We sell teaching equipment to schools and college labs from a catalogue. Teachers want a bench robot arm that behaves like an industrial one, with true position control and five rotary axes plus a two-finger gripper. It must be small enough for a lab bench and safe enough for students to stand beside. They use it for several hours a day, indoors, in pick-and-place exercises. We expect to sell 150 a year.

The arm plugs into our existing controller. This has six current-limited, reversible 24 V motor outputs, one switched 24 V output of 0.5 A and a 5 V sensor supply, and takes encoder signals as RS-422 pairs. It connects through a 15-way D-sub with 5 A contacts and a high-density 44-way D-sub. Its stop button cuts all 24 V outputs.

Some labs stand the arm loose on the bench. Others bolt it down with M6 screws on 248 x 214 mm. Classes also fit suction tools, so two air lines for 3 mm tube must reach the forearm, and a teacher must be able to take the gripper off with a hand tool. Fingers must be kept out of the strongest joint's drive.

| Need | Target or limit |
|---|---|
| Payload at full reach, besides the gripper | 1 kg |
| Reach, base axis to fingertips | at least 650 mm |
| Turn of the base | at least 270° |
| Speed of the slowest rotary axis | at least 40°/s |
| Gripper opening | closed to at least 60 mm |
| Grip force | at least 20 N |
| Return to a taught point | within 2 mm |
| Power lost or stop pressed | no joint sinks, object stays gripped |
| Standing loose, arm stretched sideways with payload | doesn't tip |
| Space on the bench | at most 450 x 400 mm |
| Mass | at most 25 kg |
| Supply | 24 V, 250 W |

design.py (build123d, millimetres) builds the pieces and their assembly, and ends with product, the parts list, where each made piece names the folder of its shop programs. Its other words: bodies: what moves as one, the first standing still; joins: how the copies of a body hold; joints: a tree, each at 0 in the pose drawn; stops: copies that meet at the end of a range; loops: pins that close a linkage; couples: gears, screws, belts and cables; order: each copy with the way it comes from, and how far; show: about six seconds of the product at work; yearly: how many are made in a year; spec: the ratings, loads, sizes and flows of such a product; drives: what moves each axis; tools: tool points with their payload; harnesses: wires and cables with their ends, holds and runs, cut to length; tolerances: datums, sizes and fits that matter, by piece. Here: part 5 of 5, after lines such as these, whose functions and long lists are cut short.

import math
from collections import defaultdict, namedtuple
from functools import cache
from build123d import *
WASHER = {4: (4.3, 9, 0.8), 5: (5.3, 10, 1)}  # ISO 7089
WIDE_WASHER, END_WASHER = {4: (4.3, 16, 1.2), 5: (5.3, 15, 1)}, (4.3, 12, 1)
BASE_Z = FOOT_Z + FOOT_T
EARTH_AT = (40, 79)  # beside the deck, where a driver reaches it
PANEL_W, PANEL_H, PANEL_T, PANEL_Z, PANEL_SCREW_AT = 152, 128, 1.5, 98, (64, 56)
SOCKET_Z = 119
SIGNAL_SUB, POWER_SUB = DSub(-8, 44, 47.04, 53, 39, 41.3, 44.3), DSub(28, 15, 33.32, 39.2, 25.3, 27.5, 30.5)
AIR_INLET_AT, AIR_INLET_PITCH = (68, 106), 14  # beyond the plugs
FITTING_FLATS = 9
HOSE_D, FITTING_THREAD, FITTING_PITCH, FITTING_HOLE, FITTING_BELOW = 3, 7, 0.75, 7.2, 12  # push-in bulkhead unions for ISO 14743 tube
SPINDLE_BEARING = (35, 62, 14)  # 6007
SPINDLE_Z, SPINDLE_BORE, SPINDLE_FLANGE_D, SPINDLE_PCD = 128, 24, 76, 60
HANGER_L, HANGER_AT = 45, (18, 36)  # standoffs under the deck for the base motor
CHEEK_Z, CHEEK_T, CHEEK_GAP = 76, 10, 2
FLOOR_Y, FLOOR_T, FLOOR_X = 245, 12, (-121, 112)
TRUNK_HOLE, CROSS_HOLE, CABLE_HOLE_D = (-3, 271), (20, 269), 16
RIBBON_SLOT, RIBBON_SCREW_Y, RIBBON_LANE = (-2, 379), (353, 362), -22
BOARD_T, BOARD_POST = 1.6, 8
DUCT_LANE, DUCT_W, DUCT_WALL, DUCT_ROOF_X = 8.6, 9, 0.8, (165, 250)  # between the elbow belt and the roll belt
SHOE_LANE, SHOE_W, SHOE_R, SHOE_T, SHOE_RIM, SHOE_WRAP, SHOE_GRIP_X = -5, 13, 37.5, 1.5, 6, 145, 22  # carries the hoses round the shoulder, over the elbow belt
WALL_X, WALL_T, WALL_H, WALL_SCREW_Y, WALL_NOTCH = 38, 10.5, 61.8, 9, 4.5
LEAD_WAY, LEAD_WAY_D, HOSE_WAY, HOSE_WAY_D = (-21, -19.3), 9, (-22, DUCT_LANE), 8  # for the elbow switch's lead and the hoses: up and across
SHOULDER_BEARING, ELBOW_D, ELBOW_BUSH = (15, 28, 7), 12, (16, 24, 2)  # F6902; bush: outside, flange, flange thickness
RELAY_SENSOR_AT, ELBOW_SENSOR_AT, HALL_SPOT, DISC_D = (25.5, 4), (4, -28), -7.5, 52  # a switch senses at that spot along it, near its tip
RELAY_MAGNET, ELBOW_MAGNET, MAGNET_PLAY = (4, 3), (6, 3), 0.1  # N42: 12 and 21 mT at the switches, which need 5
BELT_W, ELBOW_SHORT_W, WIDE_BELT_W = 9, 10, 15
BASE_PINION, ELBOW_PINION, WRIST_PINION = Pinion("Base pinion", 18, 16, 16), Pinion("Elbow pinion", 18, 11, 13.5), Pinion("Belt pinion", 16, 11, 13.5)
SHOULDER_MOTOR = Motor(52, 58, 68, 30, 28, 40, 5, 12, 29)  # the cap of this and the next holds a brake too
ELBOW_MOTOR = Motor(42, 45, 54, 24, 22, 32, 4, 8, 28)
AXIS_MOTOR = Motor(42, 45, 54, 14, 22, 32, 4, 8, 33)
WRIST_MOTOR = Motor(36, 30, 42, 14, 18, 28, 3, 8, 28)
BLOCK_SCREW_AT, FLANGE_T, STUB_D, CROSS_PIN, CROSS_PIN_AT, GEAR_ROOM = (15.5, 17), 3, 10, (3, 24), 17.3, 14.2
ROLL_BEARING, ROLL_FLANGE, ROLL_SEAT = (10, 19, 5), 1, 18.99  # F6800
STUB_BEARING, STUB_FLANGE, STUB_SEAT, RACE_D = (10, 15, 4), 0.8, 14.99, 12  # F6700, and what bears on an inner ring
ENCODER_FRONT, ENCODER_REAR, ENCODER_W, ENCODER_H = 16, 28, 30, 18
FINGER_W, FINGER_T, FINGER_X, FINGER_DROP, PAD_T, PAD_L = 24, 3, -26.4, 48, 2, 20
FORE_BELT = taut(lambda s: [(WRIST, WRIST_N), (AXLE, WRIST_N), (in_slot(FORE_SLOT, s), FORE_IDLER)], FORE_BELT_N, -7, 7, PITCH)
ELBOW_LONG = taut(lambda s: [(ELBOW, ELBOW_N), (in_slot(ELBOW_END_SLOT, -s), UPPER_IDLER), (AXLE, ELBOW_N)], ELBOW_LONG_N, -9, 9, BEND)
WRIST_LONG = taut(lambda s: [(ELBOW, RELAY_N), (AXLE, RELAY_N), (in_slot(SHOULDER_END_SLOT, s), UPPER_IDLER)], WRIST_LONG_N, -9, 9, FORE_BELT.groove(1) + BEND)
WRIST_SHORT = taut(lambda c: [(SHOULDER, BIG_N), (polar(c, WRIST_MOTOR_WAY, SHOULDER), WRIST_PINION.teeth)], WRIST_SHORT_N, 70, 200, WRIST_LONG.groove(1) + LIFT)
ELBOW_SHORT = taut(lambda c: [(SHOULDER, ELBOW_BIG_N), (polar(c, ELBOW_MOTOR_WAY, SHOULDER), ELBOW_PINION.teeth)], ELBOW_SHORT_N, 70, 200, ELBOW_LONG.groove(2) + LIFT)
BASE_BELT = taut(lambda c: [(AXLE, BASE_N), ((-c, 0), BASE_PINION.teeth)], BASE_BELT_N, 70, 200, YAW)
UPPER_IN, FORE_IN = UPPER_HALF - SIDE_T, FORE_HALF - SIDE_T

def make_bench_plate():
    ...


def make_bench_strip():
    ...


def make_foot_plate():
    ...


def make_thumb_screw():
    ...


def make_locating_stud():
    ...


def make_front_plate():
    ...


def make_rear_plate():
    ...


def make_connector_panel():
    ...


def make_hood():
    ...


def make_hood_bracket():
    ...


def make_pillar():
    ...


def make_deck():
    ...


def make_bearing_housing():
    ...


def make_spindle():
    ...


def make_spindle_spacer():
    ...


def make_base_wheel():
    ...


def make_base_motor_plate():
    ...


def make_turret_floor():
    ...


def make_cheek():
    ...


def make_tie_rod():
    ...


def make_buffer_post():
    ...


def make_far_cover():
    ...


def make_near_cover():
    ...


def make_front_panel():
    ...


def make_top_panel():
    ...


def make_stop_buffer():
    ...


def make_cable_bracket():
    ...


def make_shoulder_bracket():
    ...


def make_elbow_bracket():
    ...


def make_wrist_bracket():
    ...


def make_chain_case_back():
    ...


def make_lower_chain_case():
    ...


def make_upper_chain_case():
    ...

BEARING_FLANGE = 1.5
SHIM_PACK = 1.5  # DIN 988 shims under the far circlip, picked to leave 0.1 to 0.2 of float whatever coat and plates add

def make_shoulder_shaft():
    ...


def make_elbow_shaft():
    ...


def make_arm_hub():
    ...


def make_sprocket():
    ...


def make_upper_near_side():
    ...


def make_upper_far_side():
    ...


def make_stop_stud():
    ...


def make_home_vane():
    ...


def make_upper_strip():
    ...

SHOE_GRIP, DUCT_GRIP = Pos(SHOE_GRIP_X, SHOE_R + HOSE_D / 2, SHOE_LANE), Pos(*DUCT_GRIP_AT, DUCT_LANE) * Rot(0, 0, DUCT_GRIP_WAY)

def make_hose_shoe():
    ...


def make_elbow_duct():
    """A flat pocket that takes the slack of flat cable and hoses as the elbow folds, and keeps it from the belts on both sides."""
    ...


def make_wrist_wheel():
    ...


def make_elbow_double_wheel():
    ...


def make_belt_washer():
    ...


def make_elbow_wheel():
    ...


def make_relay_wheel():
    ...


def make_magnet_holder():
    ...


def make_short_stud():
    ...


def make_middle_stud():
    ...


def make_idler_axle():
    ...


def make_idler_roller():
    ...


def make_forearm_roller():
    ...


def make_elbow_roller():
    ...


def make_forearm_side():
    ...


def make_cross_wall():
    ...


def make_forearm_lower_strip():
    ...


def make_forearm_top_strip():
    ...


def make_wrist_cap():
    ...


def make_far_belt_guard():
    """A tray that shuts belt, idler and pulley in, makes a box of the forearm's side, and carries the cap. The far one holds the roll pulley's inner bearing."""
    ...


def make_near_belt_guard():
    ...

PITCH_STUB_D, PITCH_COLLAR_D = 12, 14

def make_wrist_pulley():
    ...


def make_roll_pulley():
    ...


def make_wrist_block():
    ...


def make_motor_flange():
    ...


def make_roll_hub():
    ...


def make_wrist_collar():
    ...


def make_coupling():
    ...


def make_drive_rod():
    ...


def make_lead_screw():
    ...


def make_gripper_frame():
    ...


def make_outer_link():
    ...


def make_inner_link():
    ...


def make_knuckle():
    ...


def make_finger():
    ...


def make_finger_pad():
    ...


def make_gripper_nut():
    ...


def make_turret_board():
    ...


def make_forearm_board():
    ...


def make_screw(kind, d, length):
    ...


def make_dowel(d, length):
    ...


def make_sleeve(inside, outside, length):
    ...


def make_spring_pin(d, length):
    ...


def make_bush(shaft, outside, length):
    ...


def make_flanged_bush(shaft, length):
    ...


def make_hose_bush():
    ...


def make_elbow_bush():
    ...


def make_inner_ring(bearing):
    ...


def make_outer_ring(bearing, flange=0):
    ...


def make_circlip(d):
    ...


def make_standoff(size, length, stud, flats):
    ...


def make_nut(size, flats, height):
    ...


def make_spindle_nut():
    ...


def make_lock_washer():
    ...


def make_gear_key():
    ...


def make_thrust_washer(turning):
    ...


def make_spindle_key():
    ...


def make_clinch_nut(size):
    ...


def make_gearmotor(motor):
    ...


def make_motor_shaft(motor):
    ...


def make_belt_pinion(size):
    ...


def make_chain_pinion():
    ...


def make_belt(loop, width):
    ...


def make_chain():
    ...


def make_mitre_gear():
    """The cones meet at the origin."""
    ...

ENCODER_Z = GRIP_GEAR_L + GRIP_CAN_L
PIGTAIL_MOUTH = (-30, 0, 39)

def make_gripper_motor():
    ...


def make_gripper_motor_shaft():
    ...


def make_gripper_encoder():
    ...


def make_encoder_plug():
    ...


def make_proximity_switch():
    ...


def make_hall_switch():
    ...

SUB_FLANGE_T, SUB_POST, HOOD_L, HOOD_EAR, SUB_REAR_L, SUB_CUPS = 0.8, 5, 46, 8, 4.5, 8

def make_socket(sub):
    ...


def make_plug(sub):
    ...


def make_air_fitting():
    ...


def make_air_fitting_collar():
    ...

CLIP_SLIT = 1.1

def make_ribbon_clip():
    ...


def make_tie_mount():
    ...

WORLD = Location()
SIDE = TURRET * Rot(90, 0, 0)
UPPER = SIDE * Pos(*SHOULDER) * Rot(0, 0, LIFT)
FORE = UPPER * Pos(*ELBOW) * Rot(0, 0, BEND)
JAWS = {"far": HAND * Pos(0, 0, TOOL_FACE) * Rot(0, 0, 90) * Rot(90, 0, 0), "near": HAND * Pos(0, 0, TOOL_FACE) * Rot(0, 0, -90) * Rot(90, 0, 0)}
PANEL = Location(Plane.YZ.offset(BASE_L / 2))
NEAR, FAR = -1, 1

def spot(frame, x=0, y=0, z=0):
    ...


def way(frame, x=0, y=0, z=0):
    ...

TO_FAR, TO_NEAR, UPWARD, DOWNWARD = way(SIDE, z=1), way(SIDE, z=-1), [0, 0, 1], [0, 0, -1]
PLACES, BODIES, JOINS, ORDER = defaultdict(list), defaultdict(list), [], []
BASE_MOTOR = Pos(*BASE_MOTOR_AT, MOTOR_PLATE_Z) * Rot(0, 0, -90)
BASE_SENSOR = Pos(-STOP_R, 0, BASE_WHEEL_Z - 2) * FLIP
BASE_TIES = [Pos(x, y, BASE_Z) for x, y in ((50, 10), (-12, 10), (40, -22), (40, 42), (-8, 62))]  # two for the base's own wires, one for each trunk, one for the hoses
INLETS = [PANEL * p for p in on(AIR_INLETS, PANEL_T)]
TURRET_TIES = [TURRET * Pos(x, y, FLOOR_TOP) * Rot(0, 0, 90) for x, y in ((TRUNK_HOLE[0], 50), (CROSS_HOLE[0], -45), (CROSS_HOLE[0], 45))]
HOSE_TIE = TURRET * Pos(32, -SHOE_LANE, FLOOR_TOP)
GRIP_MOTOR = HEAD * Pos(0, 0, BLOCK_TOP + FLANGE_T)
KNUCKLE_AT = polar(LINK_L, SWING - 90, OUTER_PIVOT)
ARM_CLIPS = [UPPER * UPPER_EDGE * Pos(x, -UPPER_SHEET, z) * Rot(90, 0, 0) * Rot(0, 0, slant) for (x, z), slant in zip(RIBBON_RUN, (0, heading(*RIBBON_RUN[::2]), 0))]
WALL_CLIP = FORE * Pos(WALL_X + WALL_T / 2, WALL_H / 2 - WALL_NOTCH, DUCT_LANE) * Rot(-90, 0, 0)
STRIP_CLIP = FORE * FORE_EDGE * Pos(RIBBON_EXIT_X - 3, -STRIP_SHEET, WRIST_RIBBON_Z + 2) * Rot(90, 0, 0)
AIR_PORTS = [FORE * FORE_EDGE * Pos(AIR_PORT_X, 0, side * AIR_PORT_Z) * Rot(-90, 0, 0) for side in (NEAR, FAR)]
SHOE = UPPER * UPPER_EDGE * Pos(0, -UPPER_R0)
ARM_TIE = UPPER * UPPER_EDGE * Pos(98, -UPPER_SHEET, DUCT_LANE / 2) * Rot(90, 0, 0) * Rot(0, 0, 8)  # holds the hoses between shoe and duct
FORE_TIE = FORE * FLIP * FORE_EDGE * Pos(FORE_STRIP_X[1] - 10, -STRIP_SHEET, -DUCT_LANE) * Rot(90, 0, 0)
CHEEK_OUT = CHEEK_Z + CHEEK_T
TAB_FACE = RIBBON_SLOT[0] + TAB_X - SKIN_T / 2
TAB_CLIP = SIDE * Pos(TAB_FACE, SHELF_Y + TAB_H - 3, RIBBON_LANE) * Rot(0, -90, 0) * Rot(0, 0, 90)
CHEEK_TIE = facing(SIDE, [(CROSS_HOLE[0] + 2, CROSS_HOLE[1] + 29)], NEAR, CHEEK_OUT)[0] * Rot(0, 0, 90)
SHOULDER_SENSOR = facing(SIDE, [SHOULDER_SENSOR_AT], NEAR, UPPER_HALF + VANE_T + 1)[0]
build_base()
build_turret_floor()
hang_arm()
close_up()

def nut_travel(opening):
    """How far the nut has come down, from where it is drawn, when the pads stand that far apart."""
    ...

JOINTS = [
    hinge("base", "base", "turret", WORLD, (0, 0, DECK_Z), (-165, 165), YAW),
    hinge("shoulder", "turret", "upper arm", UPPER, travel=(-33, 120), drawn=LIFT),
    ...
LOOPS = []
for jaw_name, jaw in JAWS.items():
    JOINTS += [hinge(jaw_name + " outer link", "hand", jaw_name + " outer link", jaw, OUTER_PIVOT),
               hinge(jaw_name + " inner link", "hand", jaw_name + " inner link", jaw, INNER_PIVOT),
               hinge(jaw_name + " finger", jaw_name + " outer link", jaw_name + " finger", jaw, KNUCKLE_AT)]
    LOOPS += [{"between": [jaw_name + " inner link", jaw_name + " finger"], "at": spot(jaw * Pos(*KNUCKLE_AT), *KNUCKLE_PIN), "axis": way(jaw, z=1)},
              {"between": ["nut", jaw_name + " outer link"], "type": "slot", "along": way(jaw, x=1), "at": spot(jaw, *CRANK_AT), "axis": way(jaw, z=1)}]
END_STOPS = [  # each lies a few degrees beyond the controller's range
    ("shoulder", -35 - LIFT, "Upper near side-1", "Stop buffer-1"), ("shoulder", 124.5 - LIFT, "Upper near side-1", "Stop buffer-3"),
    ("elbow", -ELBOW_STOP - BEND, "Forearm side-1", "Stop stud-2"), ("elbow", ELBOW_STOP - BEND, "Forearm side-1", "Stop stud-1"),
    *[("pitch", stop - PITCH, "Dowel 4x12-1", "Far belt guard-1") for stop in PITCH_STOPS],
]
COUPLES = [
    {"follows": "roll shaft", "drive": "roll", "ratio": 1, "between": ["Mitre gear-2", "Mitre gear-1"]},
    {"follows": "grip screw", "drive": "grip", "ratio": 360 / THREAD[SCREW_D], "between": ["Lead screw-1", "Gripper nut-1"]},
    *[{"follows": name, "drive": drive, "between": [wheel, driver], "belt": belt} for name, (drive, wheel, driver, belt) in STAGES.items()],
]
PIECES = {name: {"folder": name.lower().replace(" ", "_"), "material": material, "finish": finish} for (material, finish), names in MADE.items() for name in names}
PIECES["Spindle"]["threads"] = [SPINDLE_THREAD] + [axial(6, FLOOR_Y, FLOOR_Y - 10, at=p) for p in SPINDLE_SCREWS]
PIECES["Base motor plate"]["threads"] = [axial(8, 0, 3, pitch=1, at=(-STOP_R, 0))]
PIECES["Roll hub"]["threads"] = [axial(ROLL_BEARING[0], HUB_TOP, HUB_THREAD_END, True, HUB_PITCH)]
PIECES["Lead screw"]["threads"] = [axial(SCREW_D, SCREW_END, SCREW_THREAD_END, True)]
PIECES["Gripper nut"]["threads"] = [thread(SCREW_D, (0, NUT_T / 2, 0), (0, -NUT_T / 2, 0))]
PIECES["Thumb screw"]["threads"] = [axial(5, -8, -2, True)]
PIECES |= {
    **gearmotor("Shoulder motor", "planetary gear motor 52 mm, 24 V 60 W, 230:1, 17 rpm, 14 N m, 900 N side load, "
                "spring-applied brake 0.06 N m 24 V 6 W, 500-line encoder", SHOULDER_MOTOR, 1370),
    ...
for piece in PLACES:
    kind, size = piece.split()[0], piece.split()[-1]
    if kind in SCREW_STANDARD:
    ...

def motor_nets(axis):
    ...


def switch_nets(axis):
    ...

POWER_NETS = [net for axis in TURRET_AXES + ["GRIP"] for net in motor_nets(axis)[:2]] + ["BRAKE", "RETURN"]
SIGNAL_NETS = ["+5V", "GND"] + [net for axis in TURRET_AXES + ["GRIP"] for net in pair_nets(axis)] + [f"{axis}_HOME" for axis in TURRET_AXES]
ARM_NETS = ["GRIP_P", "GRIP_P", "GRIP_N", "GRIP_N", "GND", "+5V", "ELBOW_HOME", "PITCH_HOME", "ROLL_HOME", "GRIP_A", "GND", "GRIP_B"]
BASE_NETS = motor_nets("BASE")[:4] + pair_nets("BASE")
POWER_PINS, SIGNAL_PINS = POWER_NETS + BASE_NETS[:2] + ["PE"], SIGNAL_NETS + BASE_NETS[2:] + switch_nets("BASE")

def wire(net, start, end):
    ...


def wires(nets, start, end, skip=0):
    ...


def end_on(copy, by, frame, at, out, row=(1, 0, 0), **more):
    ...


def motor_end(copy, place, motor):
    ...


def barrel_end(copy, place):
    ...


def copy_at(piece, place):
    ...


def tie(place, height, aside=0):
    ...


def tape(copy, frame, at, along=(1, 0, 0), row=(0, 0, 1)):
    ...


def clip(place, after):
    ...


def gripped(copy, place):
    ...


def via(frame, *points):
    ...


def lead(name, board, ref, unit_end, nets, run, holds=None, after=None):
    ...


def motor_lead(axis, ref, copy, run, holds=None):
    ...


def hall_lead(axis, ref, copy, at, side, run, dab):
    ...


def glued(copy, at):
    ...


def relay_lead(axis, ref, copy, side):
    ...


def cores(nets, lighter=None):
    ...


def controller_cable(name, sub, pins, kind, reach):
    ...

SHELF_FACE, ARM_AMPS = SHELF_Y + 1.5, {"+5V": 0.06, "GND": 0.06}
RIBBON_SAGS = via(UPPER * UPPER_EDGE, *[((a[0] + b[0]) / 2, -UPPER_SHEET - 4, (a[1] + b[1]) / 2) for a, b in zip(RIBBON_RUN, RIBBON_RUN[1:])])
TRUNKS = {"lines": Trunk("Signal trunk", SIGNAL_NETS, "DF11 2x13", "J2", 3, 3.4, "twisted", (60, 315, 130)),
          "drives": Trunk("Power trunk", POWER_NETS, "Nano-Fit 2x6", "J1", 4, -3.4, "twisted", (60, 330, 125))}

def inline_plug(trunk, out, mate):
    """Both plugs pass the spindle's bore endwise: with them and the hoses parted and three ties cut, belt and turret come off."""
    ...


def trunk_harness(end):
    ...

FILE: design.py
HARNESSES = [
    {"name": "Base harness", "after": "@panel",  # each socket's rows of solder cups are given as one
     "ends": {**{name.lower(): end_on(f"{name} socket-1", "solder", PANEL, (sub.y, SOCKET_Z, PANEL_T - SUB_CUPS), (0, 0, -1), (0, 1, 0), pitch=pitch)
                 for name, sub, pitch in (("Signal", SIGNAL_SUB, 1), ("Power", POWER_SUB, 1.38))},
              **{end: inline_plug(trunk, UPWARD, f"{trunk.name}.base") for end, trunk in TRUNKS.items()},
              "motor": motor_end("Axis motor-1", BASE_MOTOR, AXIS_MOTOR),
              "switch": barrel_end("Proximity switch-1", BASE_SENSOR),
              "earth": end_on("Foot plate-1", "ring M3", WORLD, (*EARTH_AT, BASE_Z), (-2, -1, 0), (0, 0, 1), after="Pan screw M3x5-1")},
     "holds": {"rear": tie(BASE_TIES[0], 6.5), "front": tie(BASE_TIES[1], 6.5), "panel": {"at": [68, 10, 76], "along": [0, 0, 1]}},
     "runs": [*[{"via": run, "cover": "twisted"} for run in (["signal", 75, "lines"], ["power", 70, "drives"], ["signal", 65, "panel"], ["power", 65, "panel"])],
              {"via": ["panel", 80, [72, 10, 30], "rear"], "cover": "ties"}, {"via": ["rear", 64, "front"], "cover": "ties"},
              ["front", 50, "motor"], ["front", 90, "switch"], ["rear", 95, [18, 30, 15], [18, 58, 15], "earth"]],
     "wires": wires(POWER_NETS, "power", "drives") + wires(SIGNAL_NETS, "signal", "lines") + wires(BASE_NETS[:2], "power", "motor", len(POWER_NETS))
              + wires(BASE_NETS, "signal", "motor", len(SIGNAL_NETS) - 2)[2:] + wires(switch_nets("BASE"), "signal", "switch", len(SIGNAL_PINS) - 3)
              + [wire("PE", f"power.{len(POWER_PINS)}", "earth.1")]},
    *[trunk_harness(end) for end in TRUNKS],
    motor_lead("shoulder", "J3", "Shoulder motor-1", [130, *via(SIDE, (-36, 320, -123), (-62, 297, -123), (-82, 291, -106))]),
    motor_lead("elbow", "J4", "Elbow motor-1", [65, *via(SIDE, (-32, 350, -124))]),
    motor_lead("pitch", "J5", "Pitch motor-1", [60, *via(SIDE, (45, 329, -123))]),
    motor_lead("roll", "J6", "Roll motor-1", [85, *via(SIDE, (31, 340, -122), (38, 318, -114)), "cheek", 75, spot(SIDE, *CROSS_HOLE, -CHEEK_Z), "near", 100,
                                               spot(SIDE, CROSS_HOLE[0] - 3, CROSS_HOLE[1] + 5), "far", 100, *via(SIDE, (*CROSS_HOLE, CHEEK_OUT), (14, 280, 112))],
               {"cheek": tie(CHEEK_TIE, 6), "near": tie(TURRET_TIES[2], 6), "far": tie(TURRET_TIES[1], 6)}),
    lead("Shoulder switch lead", "Turret board-1", "J7", barrel_end("Proximity switch-2", SHOULDER_SENSOR), switch_nets("SHOULDER"), [75, *via(SIDE, (48, 352, -120))]),
    relay_lead("ROLL", "J5", "Hall switch-1", FAR),
    relay_lead("PITCH", "J4", "Hall switch-2", NEAR),
    hall_lead("ELBOW", "J3", "Hall switch-3", ELBOW_SENSOR_AT, NEAR, [70, *via(FORE, (72, -16, -18), (62, -22, -19.5), (WALL_X, *LEAD_WAY), (34.5, -24, -27)), "dab", 15],
              glued("Forearm side-2", (27, ELBOW_SENSOR_AT[1], 1.5 - FORE_IN))),
    {"name": "Air hoses", "after": "Turret board-1",
     "ends": {f"{name} {k + 1}": end_on(copy_at("Air fitting", place), "fitting", place, (0, 0, -FITTING_BELOW), (0, 0, -1), after=step)
              for name, places, step in (("inlet", INLETS, "Turret board-1"), ("port", AIR_PORTS, "Fitting nut-4")) for k, place in enumerate(places)},
     "holds": {"inlets": {"at": [62, *AIR_INLET_AT], "along": [1, 0, 0]}, "foot": tie(BASE_TIES[4], 6.5), "floor": tie(HOSE_TIE, 6.5),
               "shoe": gripped("Hose shoe-1", SHOE * SHOE_GRIP), "duct": gripped("Elbow duct-1", UPPER * DUCT_GRIP),
               "arm": tie(ARM_TIE, 6.5) | {"after": "@upper strip 1"}, "forearm": tie(FORE_TIE, 6.5) | {"after": "@lower strip"}},
     "runs": [["inlet 1", 38, "inlets"], ["inlet 2", 38, "inlets"],
              {"via": ["inlets", 125, [35, 66, 70], "foot", 330, [-34, 50, 40], [-15, 18, 85], *via(SIDE, (0, SPINDLE_Z, 6), (0, FLOOR_Y, 6)), "floor",
                       238, *via(SIDE * Pos(0, 0, SHOE_LANE), (80, 285), (70, 324), (27, 355), (32, 396)), "shoe", 77, "arm", 42, "duct",
                       307, *via(UPPER * Pos(0, 0, DUCT_LANE), (180, 0), (210, -22), (239, -31), (269, -15), (299, 8), (322, -10)), spot(FORE, WALL_X, *HOSE_WAY), "forearm"],
               "cover": "bonded"},
              ["forearm", 66, spot(FORE, 83, -12, -6), "port 1"], ["forearm", 57, spot(FORE, 82, -12, 14), "port 2"]],
     "cables": [{"kind": "PU hose, 2 mm bore, black", "d": HOSE_D, "from": f"inlet {n}", "to": f"port {n}"} for n in (1, 2)]},
    {"name": "Arm ribbon", "after": "Turret board-1",
     "ends": {"turret": {"board": "Turret board-1", "ref": "J8", "out": UPWARD},
              "forearm": {"board": "Forearm board-1", "ref": "J1", "out": way(FORE, y=1), "after": "@near forearm side"}},
     "holds": {"bracket": clip(TAB_CLIP, "Turret board-1"),
               "wall": clip(WALL_CLIP, "@cross wall"),
               **{name: clip(ARM_CLIPS[k], "@upper strip 1") for k, name in enumerate(("root", "middle", "tip"))}},
     "runs": [["bracket", 168, *via(SIDE, (14, 420, RIBBON_LANE), (34, 455, RIBBON_LANE), (68, 446, RIBBON_LANE), (88, 433, RIBBON_LANE)),
               "root", 93.5, RIBBON_SAGS[0], "middle", 93.5, RIBBON_SAGS[1], "tip",
               181, *via(SIDE * Pos(0, 0, DUCT_LANE), (305, 546), (318, 568), (344, 586), (376, 567)), "wall", 22, "forearm"],
              {"via": ["bracket", 101, *via(SIDE, (TAB_FACE - CLIP_SLIT, SHELF_FACE, RIBBON_LANE), (RIBBON_SLOT[0], SHELF_FACE, RIBBON_LANE), (RIBBON_SLOT[0], SHELF_FACE, -96.5)),
                       "turret"], "dressed": True}],
     "cables": [{"kind": "FFC 12-way 0.5 pitch", "from": "turret", "to": "forearm", "cores": cores(ARM_NETS, ARM_AMPS)}]},
    {"name": "Wrist ribbon", "after": "@top strip",
     "ends": {"forearm": {"board": "Forearm board-1", "ref": "J2", "out": way(FORE, y=1), "after": "@near forearm side"},
              "motor": end_on("Gripper encoder-1", "FFC 6", GRIP_MOTOR, PIGTAIL_MOUTH, (-1, 0, 0), (0, 1, 0))},
     "holds": {"strip": clip(STRIP_CLIP, "@top strip"),
               "encoder": tape("Gripper encoder-1", GRIP_MOTOR, (-ENCODER_FRONT - 2, 0, ENCODER_Z + ENCODER_H - 2), (-3, 0, 5), (0, 1, 0))},
     "runs": [["forearm", 22, "strip",
               220, *via(SIDE, (478, 521, -7), (487, 556, -6), (514, 594, -3), (547, 568, -1)), "encoder",
               74, *via(SIDE, (549, 502), (566, 501), (572, 493)), "motor"]],
     "cables": [{"kind": "FFC 6-way 1.0 pitch", "from": "forearm", "to": "motor", "cores": cores(motor_nets("GRIP"), ARM_AMPS)}]},
    controller_cable("Signal", SIGNAL_SUB, SIGNAL_PINS, "18x2x0.25 screened twisted-pair cable", 330),
    controller_cable("Power", POWER_SUB, POWER_PINS, "15x0.5 screened cable", 350),
]


def placed(piece, shape):
    return [place * shape for place in PLACES[piece]]


if __name__ == "__main__":
    assembly = Compound(children=[
        *placed("Bench plate", make_bench_plate()),  # Bench plate
        *placed("Bench strip", make_bench_strip()),  # Bench strip
        *placed("Foot plate", make_foot_plate()),  # Foot plate
        *placed("Locating stud", make_locating_stud()),  # Locating stud
        *placed("Pillar", make_pillar()),  # Pillar
        *placed("Hood bracket", make_hood_bracket()),  # Hood bracket
        *placed("Rear plate", make_rear_plate()),  # Rear plate
        *placed("Thumb screw", make_thumb_screw()),  # Thumb screw
        *placed("Deck", make_deck()),  # Deck
        *placed("Bearing housing", make_bearing_housing()),  # Bearing housing
        *placed("Spindle", make_spindle()),  # Spindle
        *placed("Spindle spacer", make_spindle_spacer()),  # Spindle spacer
        *placed("Base wheel", make_base_wheel()),  # Base wheel
        *placed("Base motor plate", make_base_motor_plate()),  # Base motor plate
        *placed("Connector panel", make_connector_panel()),  # Connector panel
        *placed("Hood", make_hood()),  # Hood
        *placed("Front plate", make_front_plate()),  # Front plate
        *placed("Turret floor", make_turret_floor()),  # Turret floor
        *placed("Wrist bracket", make_wrist_bracket()),  # Wrist bracket
        *placed("Shoulder bracket", make_shoulder_bracket()),  # Shoulder bracket
        *placed("Chain case back", make_chain_case_back()),  # Chain case back
        *placed("Elbow bracket", make_elbow_bracket()),  # Elbow bracket
        *placed("Front panel", make_front_panel()),  # Front panel
        *placed("Stop buffer", make_stop_buffer()),  # Stop buffer
        *placed("Upper far side", make_upper_far_side()),  # Upper far side
        *placed("Arm hub", make_arm_hub()),  # Arm hub
        *placed("Sprocket", make_sprocket()),  # Sprocket
        *placed("Stop stud", make_stop_stud()),  # Stop stud
        *placed("Middle stud", make_middle_stud()),  # Middle stud
        *placed("Idler roller", make_idler_roller()),  # Idler roller
        *placed("Shoulder shaft", make_shoulder_shaft()),  # Shoulder shaft
        *placed("Elbow shaft", make_elbow_shaft()),  # Elbow shaft
        *placed("Forearm side", make_forearm_side()),  # Forearm side
        *placed("Short stud", make_short_stud()),  # Short stud
        *placed("Forearm roller", make_forearm_roller()),  # Forearm roller
        *placed("Far belt guard", make_far_belt_guard()),  # Far belt guard
        *placed("Near belt guard", make_near_belt_guard()),  # Near belt guard
        *placed("Wrist block", make_wrist_block()),  # Wrist block
        *placed("Roll hub", make_roll_hub()),  # Roll hub
        *placed("Wrist pulley", make_wrist_pulley()),  # Wrist pulley
        *placed("Roll pulley", make_roll_pulley()),  # Roll pulley
        *placed("Motor flange", make_motor_flange()),  # Motor flange
        *placed("Coupling", make_coupling()),  # Coupling
        *placed("Drive rod", make_drive_rod()),  # Drive rod
        *placed("Lead screw", make_lead_screw()),  # Lead screw
        *placed("Wrist collar", make_wrist_collar()),  # Wrist collar
        *placed("Gripper frame", make_gripper_frame()),  # Gripper frame
        *placed("Gripper nut", make_gripper_nut()),  # Gripper nut
        *placed("Inner link", make_inner_link()),  # Inner link
        *placed("Outer link", make_outer_link()),  # Outer link
        *placed("Knuckle", make_knuckle()),  # Knuckle
        *placed("Finger", make_finger()),  # Finger
        *placed("Finger pad", make_finger_pad()),  # Finger pad
        *placed("Relay wheel", make_relay_wheel()),  # Relay wheel
        *placed("Wrist wheel", make_wrist_wheel()),  # Wrist wheel
        *placed("Idler axle", make_idler_axle()),  # Idler axle
        *placed("Elbow roller", make_elbow_roller()),  # Elbow roller
        *placed("Elbow double wheel", make_elbow_double_wheel()),  # Elbow double wheel
        *placed("Cross wall", make_cross_wall()),  # Cross wall
        *placed("Elbow wheel", make_elbow_wheel()),  # Elbow wheel
        *placed("Forearm board", make_forearm_board()),  # Forearm board
        *placed("Belt washer", make_belt_washer()),  # Belt washer
        *placed("Forearm top strip", make_forearm_top_strip()),  # Forearm top strip
        *placed("Forearm lower strip", make_forearm_lower_strip()),  # Forearm lower strip
        *placed("Wrist cap", make_wrist_cap()),  # Wrist cap
        *placed("Upper strip", make_upper_strip()),  # Upper strip
        *placed("Elbow duct", make_elbow_duct()),  # Elbow duct
        *placed("Hose shoe", make_hose_shoe()),  # Hose shoe
        *placed("Home vane", make_home_vane()),  # Home vane
        *placed("Magnet holder", make_magnet_holder()),  # Magnet holder
        *placed("Upper near side", make_upper_near_side()),  # Upper near side
        *placed("Cheek", make_cheek()),  # Cheek
        *placed("Lower chain case", make_lower_chain_case()),  # Lower chain case
        *placed("Upper chain case", make_upper_chain_case()),  # Upper chain case
        *placed("Cable bracket", make_cable_bracket()),  # Cable bracket
        *placed("Tie rod", make_tie_rod()),  # Tie rod
        *placed("Buffer post", make_buffer_post()),  # Buffer post
        *placed("Turret board", make_turret_board()),  # Turret board
        *placed("Top panel", make_top_panel()),  # Top panel
        *placed("Far cover", make_far_cover()),  # Far cover
        *placed("Near cover", make_near_cover()),  # Near cover
        *placed("Tie mount", make_tie_mount()),  # Tie mount
        *placed("Spindle bearing outer ring", make_outer_ring(SPINDLE_BEARING)),  # Spindle bearing outer ring
        *placed("Spindle bearing inner ring", make_inner_ring(SPINDLE_BEARING)),  # Spindle bearing inner ring
        *placed("Spindle key", make_spindle_key()),  # Spindle key
        *placed("Lock washer", make_lock_washer()),  # Lock washer
        *placed("Spindle nut", make_spindle_nut()),  # Spindle nut
        *placed("Base belt", make_belt(BASE_BELT, WIDE_BELT_W)),  # Base belt
        *placed("Motor standoff", make_standoff(4, HANGER_L, 8, 7)),  # Motor standoff
        *placed("Axis motor", make_gearmotor(AXIS_MOTOR)),  # Axis motor
        *placed("Axis motor shaft", make_motor_shaft(AXIS_MOTOR)),  # Axis motor shaft
        *placed("Elbow motor", make_gearmotor(ELBOW_MOTOR)),  # Elbow motor
        *placed("Elbow motor shaft", make_motor_shaft(ELBOW_MOTOR)),  # Elbow motor shaft
        *placed("Base pinion", make_belt_pinion(BASE_PINION)),  # Base pinion
        *placed("Elbow pinion", make_belt_pinion(ELBOW_PINION)),  # Elbow pinion
        *placed("Belt pinion", make_belt_pinion(WRIST_PINION)),  # Belt pinion
        *placed("Proximity switch", make_proximity_switch()),  # Proximity switch
        *placed("Sensor nut", make_nut(8, 13, 4)),  # Sensor nut
        *placed("Signal socket", make_socket(SIGNAL_SUB)),  # Signal socket
        *placed("Jack post", make_standoff(3, SUB_POST, 5, 4.75)),  # Jack post
        *placed("Power socket", make_socket(POWER_SUB)),  # Power socket
        *placed("Pitch motor", make_gearmotor(WRIST_MOTOR)),  # Pitch motor
        *placed("Pitch motor shaft", make_motor_shaft(WRIST_MOTOR)),  # Pitch motor shaft
        *placed("Roll motor", make_gearmotor(WRIST_MOTOR)),  # Roll motor
        *placed("Roll motor shaft", make_motor_shaft(WRIST_MOTOR)),  # Roll motor shaft
        *placed("Shoulder motor", make_gearmotor(SHOULDER_MOTOR)),  # Shoulder motor
        *placed("Shoulder motor shaft", make_motor_shaft(SHOULDER_MOTOR)),  # Shoulder motor shaft
        *placed("Chain pinion", make_chain_pinion()),  # Chain pinion
        *placed("Elbow bush", make_elbow_bush()),  # Elbow bush
        *placed("Adjuster washer M4", make_sleeve(*WIDE_WASHER[4])),  # Adjuster washer M4
        *placed("Adjuster washer M5", make_sleeve(*WIDE_WASHER[5])),  # Adjuster washer M5
        *placed("Washer M4", make_sleeve(*WASHER[4])),  # Washer M4
        *placed("Washer M5", make_sleeve(*WASHER[5])),  # Washer M5
        *placed("End washer", make_sleeve(*END_WASHER)),  # End washer
        *placed("Shim pack 12", make_sleeve(12.1, 18, SHIM_PACK)),  # Shim pack 12
        *placed("Shim pack 15", make_sleeve(15.1, 21, SHIM_PACK)),  # Shim pack 15
        *placed("Stub bearing outer ring", make_outer_ring(STUB_BEARING, STUB_FLANGE)),  # Stub bearing outer ring
        *placed("Stub bearing inner ring", make_inner_ring(STUB_BEARING)),  # Stub bearing inner ring
        *placed("Stub shim", make_sleeve(10.05, RACE_D, 0.3)),  # Stub shim
        *placed("Pitch washer", make_sleeve(PITCH_COLLAR_D + 0.1, 22, STUB_FLANGE)),  # Pitch washer
        *placed("Hall switch", make_hall_switch()),  # Hall switch
        *placed("Forearm belt", make_belt(FORE_BELT, BELT_W)),  # Forearm belt
        *placed("Bearing spacer", make_sleeve(10.05, RACE_D, 2)),  # Bearing spacer
        *placed("Gear key", make_gear_key()),  # Gear key
        *placed("Hub nut", make_nut(10, 12, 2.5)),  # Hub nut
        *placed("Spring pin", make_spring_pin(*CROSS_PIN)),  # Spring pin
        *placed("Thrust bearing seat washer", make_thrust_washer(False)),  # Thrust bearing seat washer
        *placed("Thrust bearing shaft washer", make_thrust_washer(True)),  # Thrust bearing shaft washer
        *placed("Roll bearing outer ring", make_outer_ring(ROLL_BEARING, ROLL_FLANGE)),  # Roll bearing outer ring
        *placed("Roll bearing inner ring", make_inner_ring(ROLL_BEARING)),  # Roll bearing inner ring
        *placed("Mitre gear", make_mitre_gear()),  # Mitre gear
        *placed("Gripper motor", make_gripper_motor()),  # Gripper motor
        *placed("Gripper encoder", make_gripper_encoder()),  # Gripper encoder
        *placed("Encoder plug", make_encoder_plug()),  # Encoder plug
        *placed("Gripper motor shaft", make_gripper_motor_shaft()),  # Gripper motor shaft
        *placed("Link spacer", make_sleeve(3.2, 7, 2.5)),  # Link spacer
        *placed("Disc magnet", make_sleeve(0, *RELAY_MAGNET)),  # Disc magnet
        *placed("Wrist motor belt", make_belt(WRIST_SHORT, BELT_W)),  # Wrist motor belt
        *placed("Upper arm belt", make_belt(WRIST_LONG, BELT_W)),  # Upper arm belt
        *placed("Elbow motor belt", make_belt(ELBOW_SHORT, ELBOW_SHORT_W)),  # Elbow motor belt
        *placed("Board standoff", make_standoff(3, BOARD_POST, 6, 5.5)),  # Board standoff
        *placed("Elbow belt", make_belt(ELBOW_LONG, WIDE_BELT_W)),  # Elbow belt
        *placed("Air fitting", make_air_fitting()),  # Air fitting
        *placed("Air fitting collar", make_air_fitting_collar()),  # Air fitting collar
        *placed("Fitting nut", make_nut(FITTING_THREAD, FITTING_FLATS, 2)),  # Fitting nut
        *placed("Narrow ribbon clip", make_ribbon_clip()),  # Narrow ribbon clip
        *placed("Elbow magnet", make_sleeve(0, *ELBOW_MAGNET)),  # Elbow magnet
        *placed("Chain", make_chain()),  # Chain
        *placed("Shoulder bearing outer ring", make_outer_ring(SHOULDER_BEARING, BEARING_FLANGE)),  # Shoulder bearing outer ring
        *placed("Shoulder bearing inner ring", make_inner_ring(SHOULDER_BEARING)),  # Shoulder bearing inner ring
        *placed("Cable bush", make_flanged_bush(CABLE_HOLE_D - 2, 12)),  # Cable bush
        *placed("Hose bush", make_hose_bush()),  # Hose bush
        *placed("Signal plug", make_plug(SIGNAL_SUB)),  # Signal plug
        *placed("Power plug", make_plug(POWER_SUB)),  # Power plug
        *placed("Bush 12x16x20", make_bush(12, 16, 20)),  # Bush 12x16x20
        *placed("Bush 15x19x20", make_bush(15, 19, 20)),  # Bush 15x19x20
        *placed("Bush 15x19x25", make_bush(15, 19, 25)),  # Bush 15x19x25
        *placed("Circlip 12", make_circlip(12)),  # Circlip 12
        *placed("Circlip 15", make_circlip(15)),  # Circlip 15
        *placed("Circlip 8", make_circlip(8)),  # Circlip 8
        *placed("Clinch nut M3", make_clinch_nut(3)),  # Clinch nut M3
        *placed("Clinch nut M4", make_clinch_nut(4)),  # Clinch nut M4
        *placed("Clinch nut M5", make_clinch_nut(5)),  # Clinch nut M5
        *placed("Nut M3", make_nut(3, 5.5, 2.4)),  # Nut M3
        *placed("Clinch stud M3x8", make_sleeve(0, 3, 8)),  # Clinch stud M3x8
        *placed("Dowel 2.5x8", make_dowel(2.5, 8)),  # Dowel 2.5x8
        *placed("Dowel 3x6", make_dowel(3, 6)),  # Dowel 3x6
        *placed("Dowel 3x8", make_dowel(3, 8)),  # Dowel 3x8
        *placed("Dowel 3x24", make_dowel(3, 24)),  # Dowel 3x24
        *placed("Dowel 3x32", make_dowel(3, 32)),  # Dowel 3x32
        *placed("Dowel 3x35", make_dowel(3, 35)),  # Dowel 3x35
        *placed("Dowel 4x12", make_dowel(4, 12)),  # Dowel 4x12
        *placed("Dowel 5x16", make_dowel(5, 16)),  # Dowel 5x16
        *placed("Dowel 5x24", make_dowel(5, 24)),  # Dowel 5x24
        *placed("Dowel 6x20", make_dowel(6, 20)),  # Dowel 6x20
        *placed("Dowel 8x32", make_dowel(8, 32)),  # Dowel 8x32
        *placed("Button screw M3x5", make_screw("Button", 3, 5)),  # Button screw M3x5
        *placed("Button screw M3x6", make_screw("Button", 3, 6)),  # Button screw M3x6
        *placed("Button screw M3x8", make_screw("Button", 3, 8)),  # Button screw M3x8
        *placed("Button screw M3x10", make_screw("Button", 3, 10)),  # Button screw M3x10
        *placed("Button screw M4x6", make_screw("Button", 4, 6)),  # Button screw M4x6
        *placed("Button screw M4x8", make_screw("Button", 4, 8)),  # Button screw M4x8
        *placed("Button screw M4x10", make_screw("Button", 4, 10)),  # Button screw M4x10
        *placed("Button screw M5x12", make_screw("Button", 5, 12)),  # Button screw M5x12
        *placed("Button screw M6x16", make_screw("Button", 6, 16)),  # Button screw M6x16
        *placed("Cap screw M3x20", make_screw("Cap", 3, 20)),  # Cap screw M3x20
        *placed("Cap screw M4x12", make_screw("Cap", 4, 12)),  # Cap screw M4x12
        *placed("Cap screw M4x20", make_screw("Cap", 4, 20)),  # Cap screw M4x20
        *placed("Cap screw M5x20", make_screw("Cap", 5, 20)),  # Cap screw M5x20
        *placed("Cap screw M5x25", make_screw("Cap", 5, 25)),  # Cap screw M5x25
        *placed("Cap screw M6x16", make_screw("Cap", 6, 16)),  # Cap screw M6x16
        *placed("Cap screw M6x25", make_screw("Cap", 6, 25)),  # Cap screw M6x25
        *placed("Flat screw M4x8", make_screw("Flat", 4, 8)),  # Flat screw M4x8
        *placed("Pan screw M2x6", make_screw("Pan", 2, 6)),  # Pan screw M2x6
        *placed("Pan screw M2x10", make_screw("Pan", 2, 10)),  # Pan screw M2x10
        *placed("Pan screw M3x5", make_screw("Pan", 3, 5)),  # Pan screw M3x5
        *placed("Pan screw M3x6", make_screw("Pan", 3, 6)),  # Pan screw M3x6
        *placed("Pan screw M3x8", make_screw("Pan", 3, 8)),  # Pan screw M3x8
        *placed("Pan screw M3x12", make_screw("Pan", 3, 12)),  # Pan screw M3x12
        *placed("Pan screw M4x6", make_screw("Pan", 4, 6)),  # Pan screw M4x6
        *placed("Pan screw M4x8", make_screw("Pan", 4, 8)),  # Pan screw M4x8
        *placed("Pan screw M4x10", make_screw("Pan", 4, 10)),  # Pan screw M4x10
        *placed("Pan screw M4x12", make_screw("Pan", 4, 12)),  # Pan screw M4x12
        *placed("Pan screw M5x10", make_screw("Pan", 5, 10)),  # Pan screw M5x10
        *placed("Pan screw M5x12", make_screw("Pan", 5, 12)),  # Pan screw M5x12

        *placed("Set screw M3x4", make_screw("Set", 3, 4)),  # Set screw M3x4
        *placed("Set screw M4x4", make_screw("Set", 4, 4)),  # Set screw M4x4
        *placed("Set screw M5x5", make_screw("Set", 5, 5)),  # Set screw M5x5
        *placed("Set screw M5x8", make_screw("Set", 5, 8)),  # Set screw M5x8
        *placed("Set screw M5x12", make_screw("Set", 5, 12)),  # Set screw M5x12
        *placed("Tapping screw 2.9x13", make_screw("Pan", 2.9, 13)),  # Tapping screw 2.9x13
        *placed("Tapping screw 2.9x19", make_screw("Pan", 2.9, 19)),  # Tapping screw 2.9x19
    ])

product = {
    "name": "Five-axis servo teaching robot",
    "yearly": 150,
    "pieces": PIECES,
    "bodies": BODIES,
    "joins": JOINS,
    "joints": JOINTS,
    "stops": [{"joint": joint, "at": round(at, 1), "between": pair} for joint, at, *pair in END_STOPS],
    "loops": LOOPS,
    "couples": COUPLES,
    "drives": [  # "with" names the nearest joint only: the pitch and roll belts pass shoulder and elbow too
        {"joint": "base", "by": ["Axis motor-1", "Axis motor shaft-1"], "rated": 10, "peak": 15, "speed": 60},
        {"joint": "shoulder", "by": ["Shoulder motor-1", "Shoulder motor shaft-1"], "rated": 30, "peak": 32, "speed": 45, "brake": True},
        {"joint": "elbow", "by": ["Elbow motor-1", "Elbow motor shaft-1"], "rated": 9.8, "peak": 10.5, "speed": 70, "brake": True, "with": "shoulder"},
        {"joint": "pitch", "by": ["Pitch motor-1", "Pitch motor shaft-1"], "rated": 3, "peak": 3.5, "speed": 100, "with": "elbow"},
        {"joint": "roll", "by": ["Roll motor-1", "Roll motor shaft-1"], "rated": 1.3, "peak": 1.9, "speed": 150, "with": "pitch"},
        {"joint": "grip", "by": ["Gripper motor-1", "Gripper motor shaft-1"], "rated": 150, "peak": 220, "speed": 6, "with": "roll"},
    ],
    "tools": [{"on": "Gripper frame-1", "at": spot(JAWS["far"], y=KNUCKLE_AT[1] - FINGER_DROP + PAD_L / 2), "payload_kg": 1}],
    # Hub, far side and sprocket are screwed together, their two dowel holes are reamed through all three with a stepped reamer, and they stay a marked set.
    "tolerances": {"together": [["Sprocket", "Upper far side"], ["Upper far side", "Arm hub"], ["Sprocket", "Arm hub"]]},
    "harnesses": HARNESSES,
    "order": ORDER,
    "show": [
        {"move": {"grip": nut_travel(70)}, "seconds": 0.6},
        {"move": {"grip": 0}, "seconds": 0.6},
        {"move": {"shoulder": 35, "elbow": 20, "pitch": 15}, "seconds": 1.2},
        {"move": {"base": 85, "roll": 99}, "seconds": 1.5},
        {"move": {"shoulder": -22, "elbow": -12, "pitch": 28}, "seconds": 1.4},
        {"move": {"grip": nut_travel(70)}, "seconds": 0.6},
        {"move": {"base": 0, "shoulder": 0, "elbow": 0, "pitch": 0, "roll": 0, "grip": 0}, "seconds": 1.6},
    ],
    "spec": {"grams": 18400, "volts": 24, "watts": 250},
}
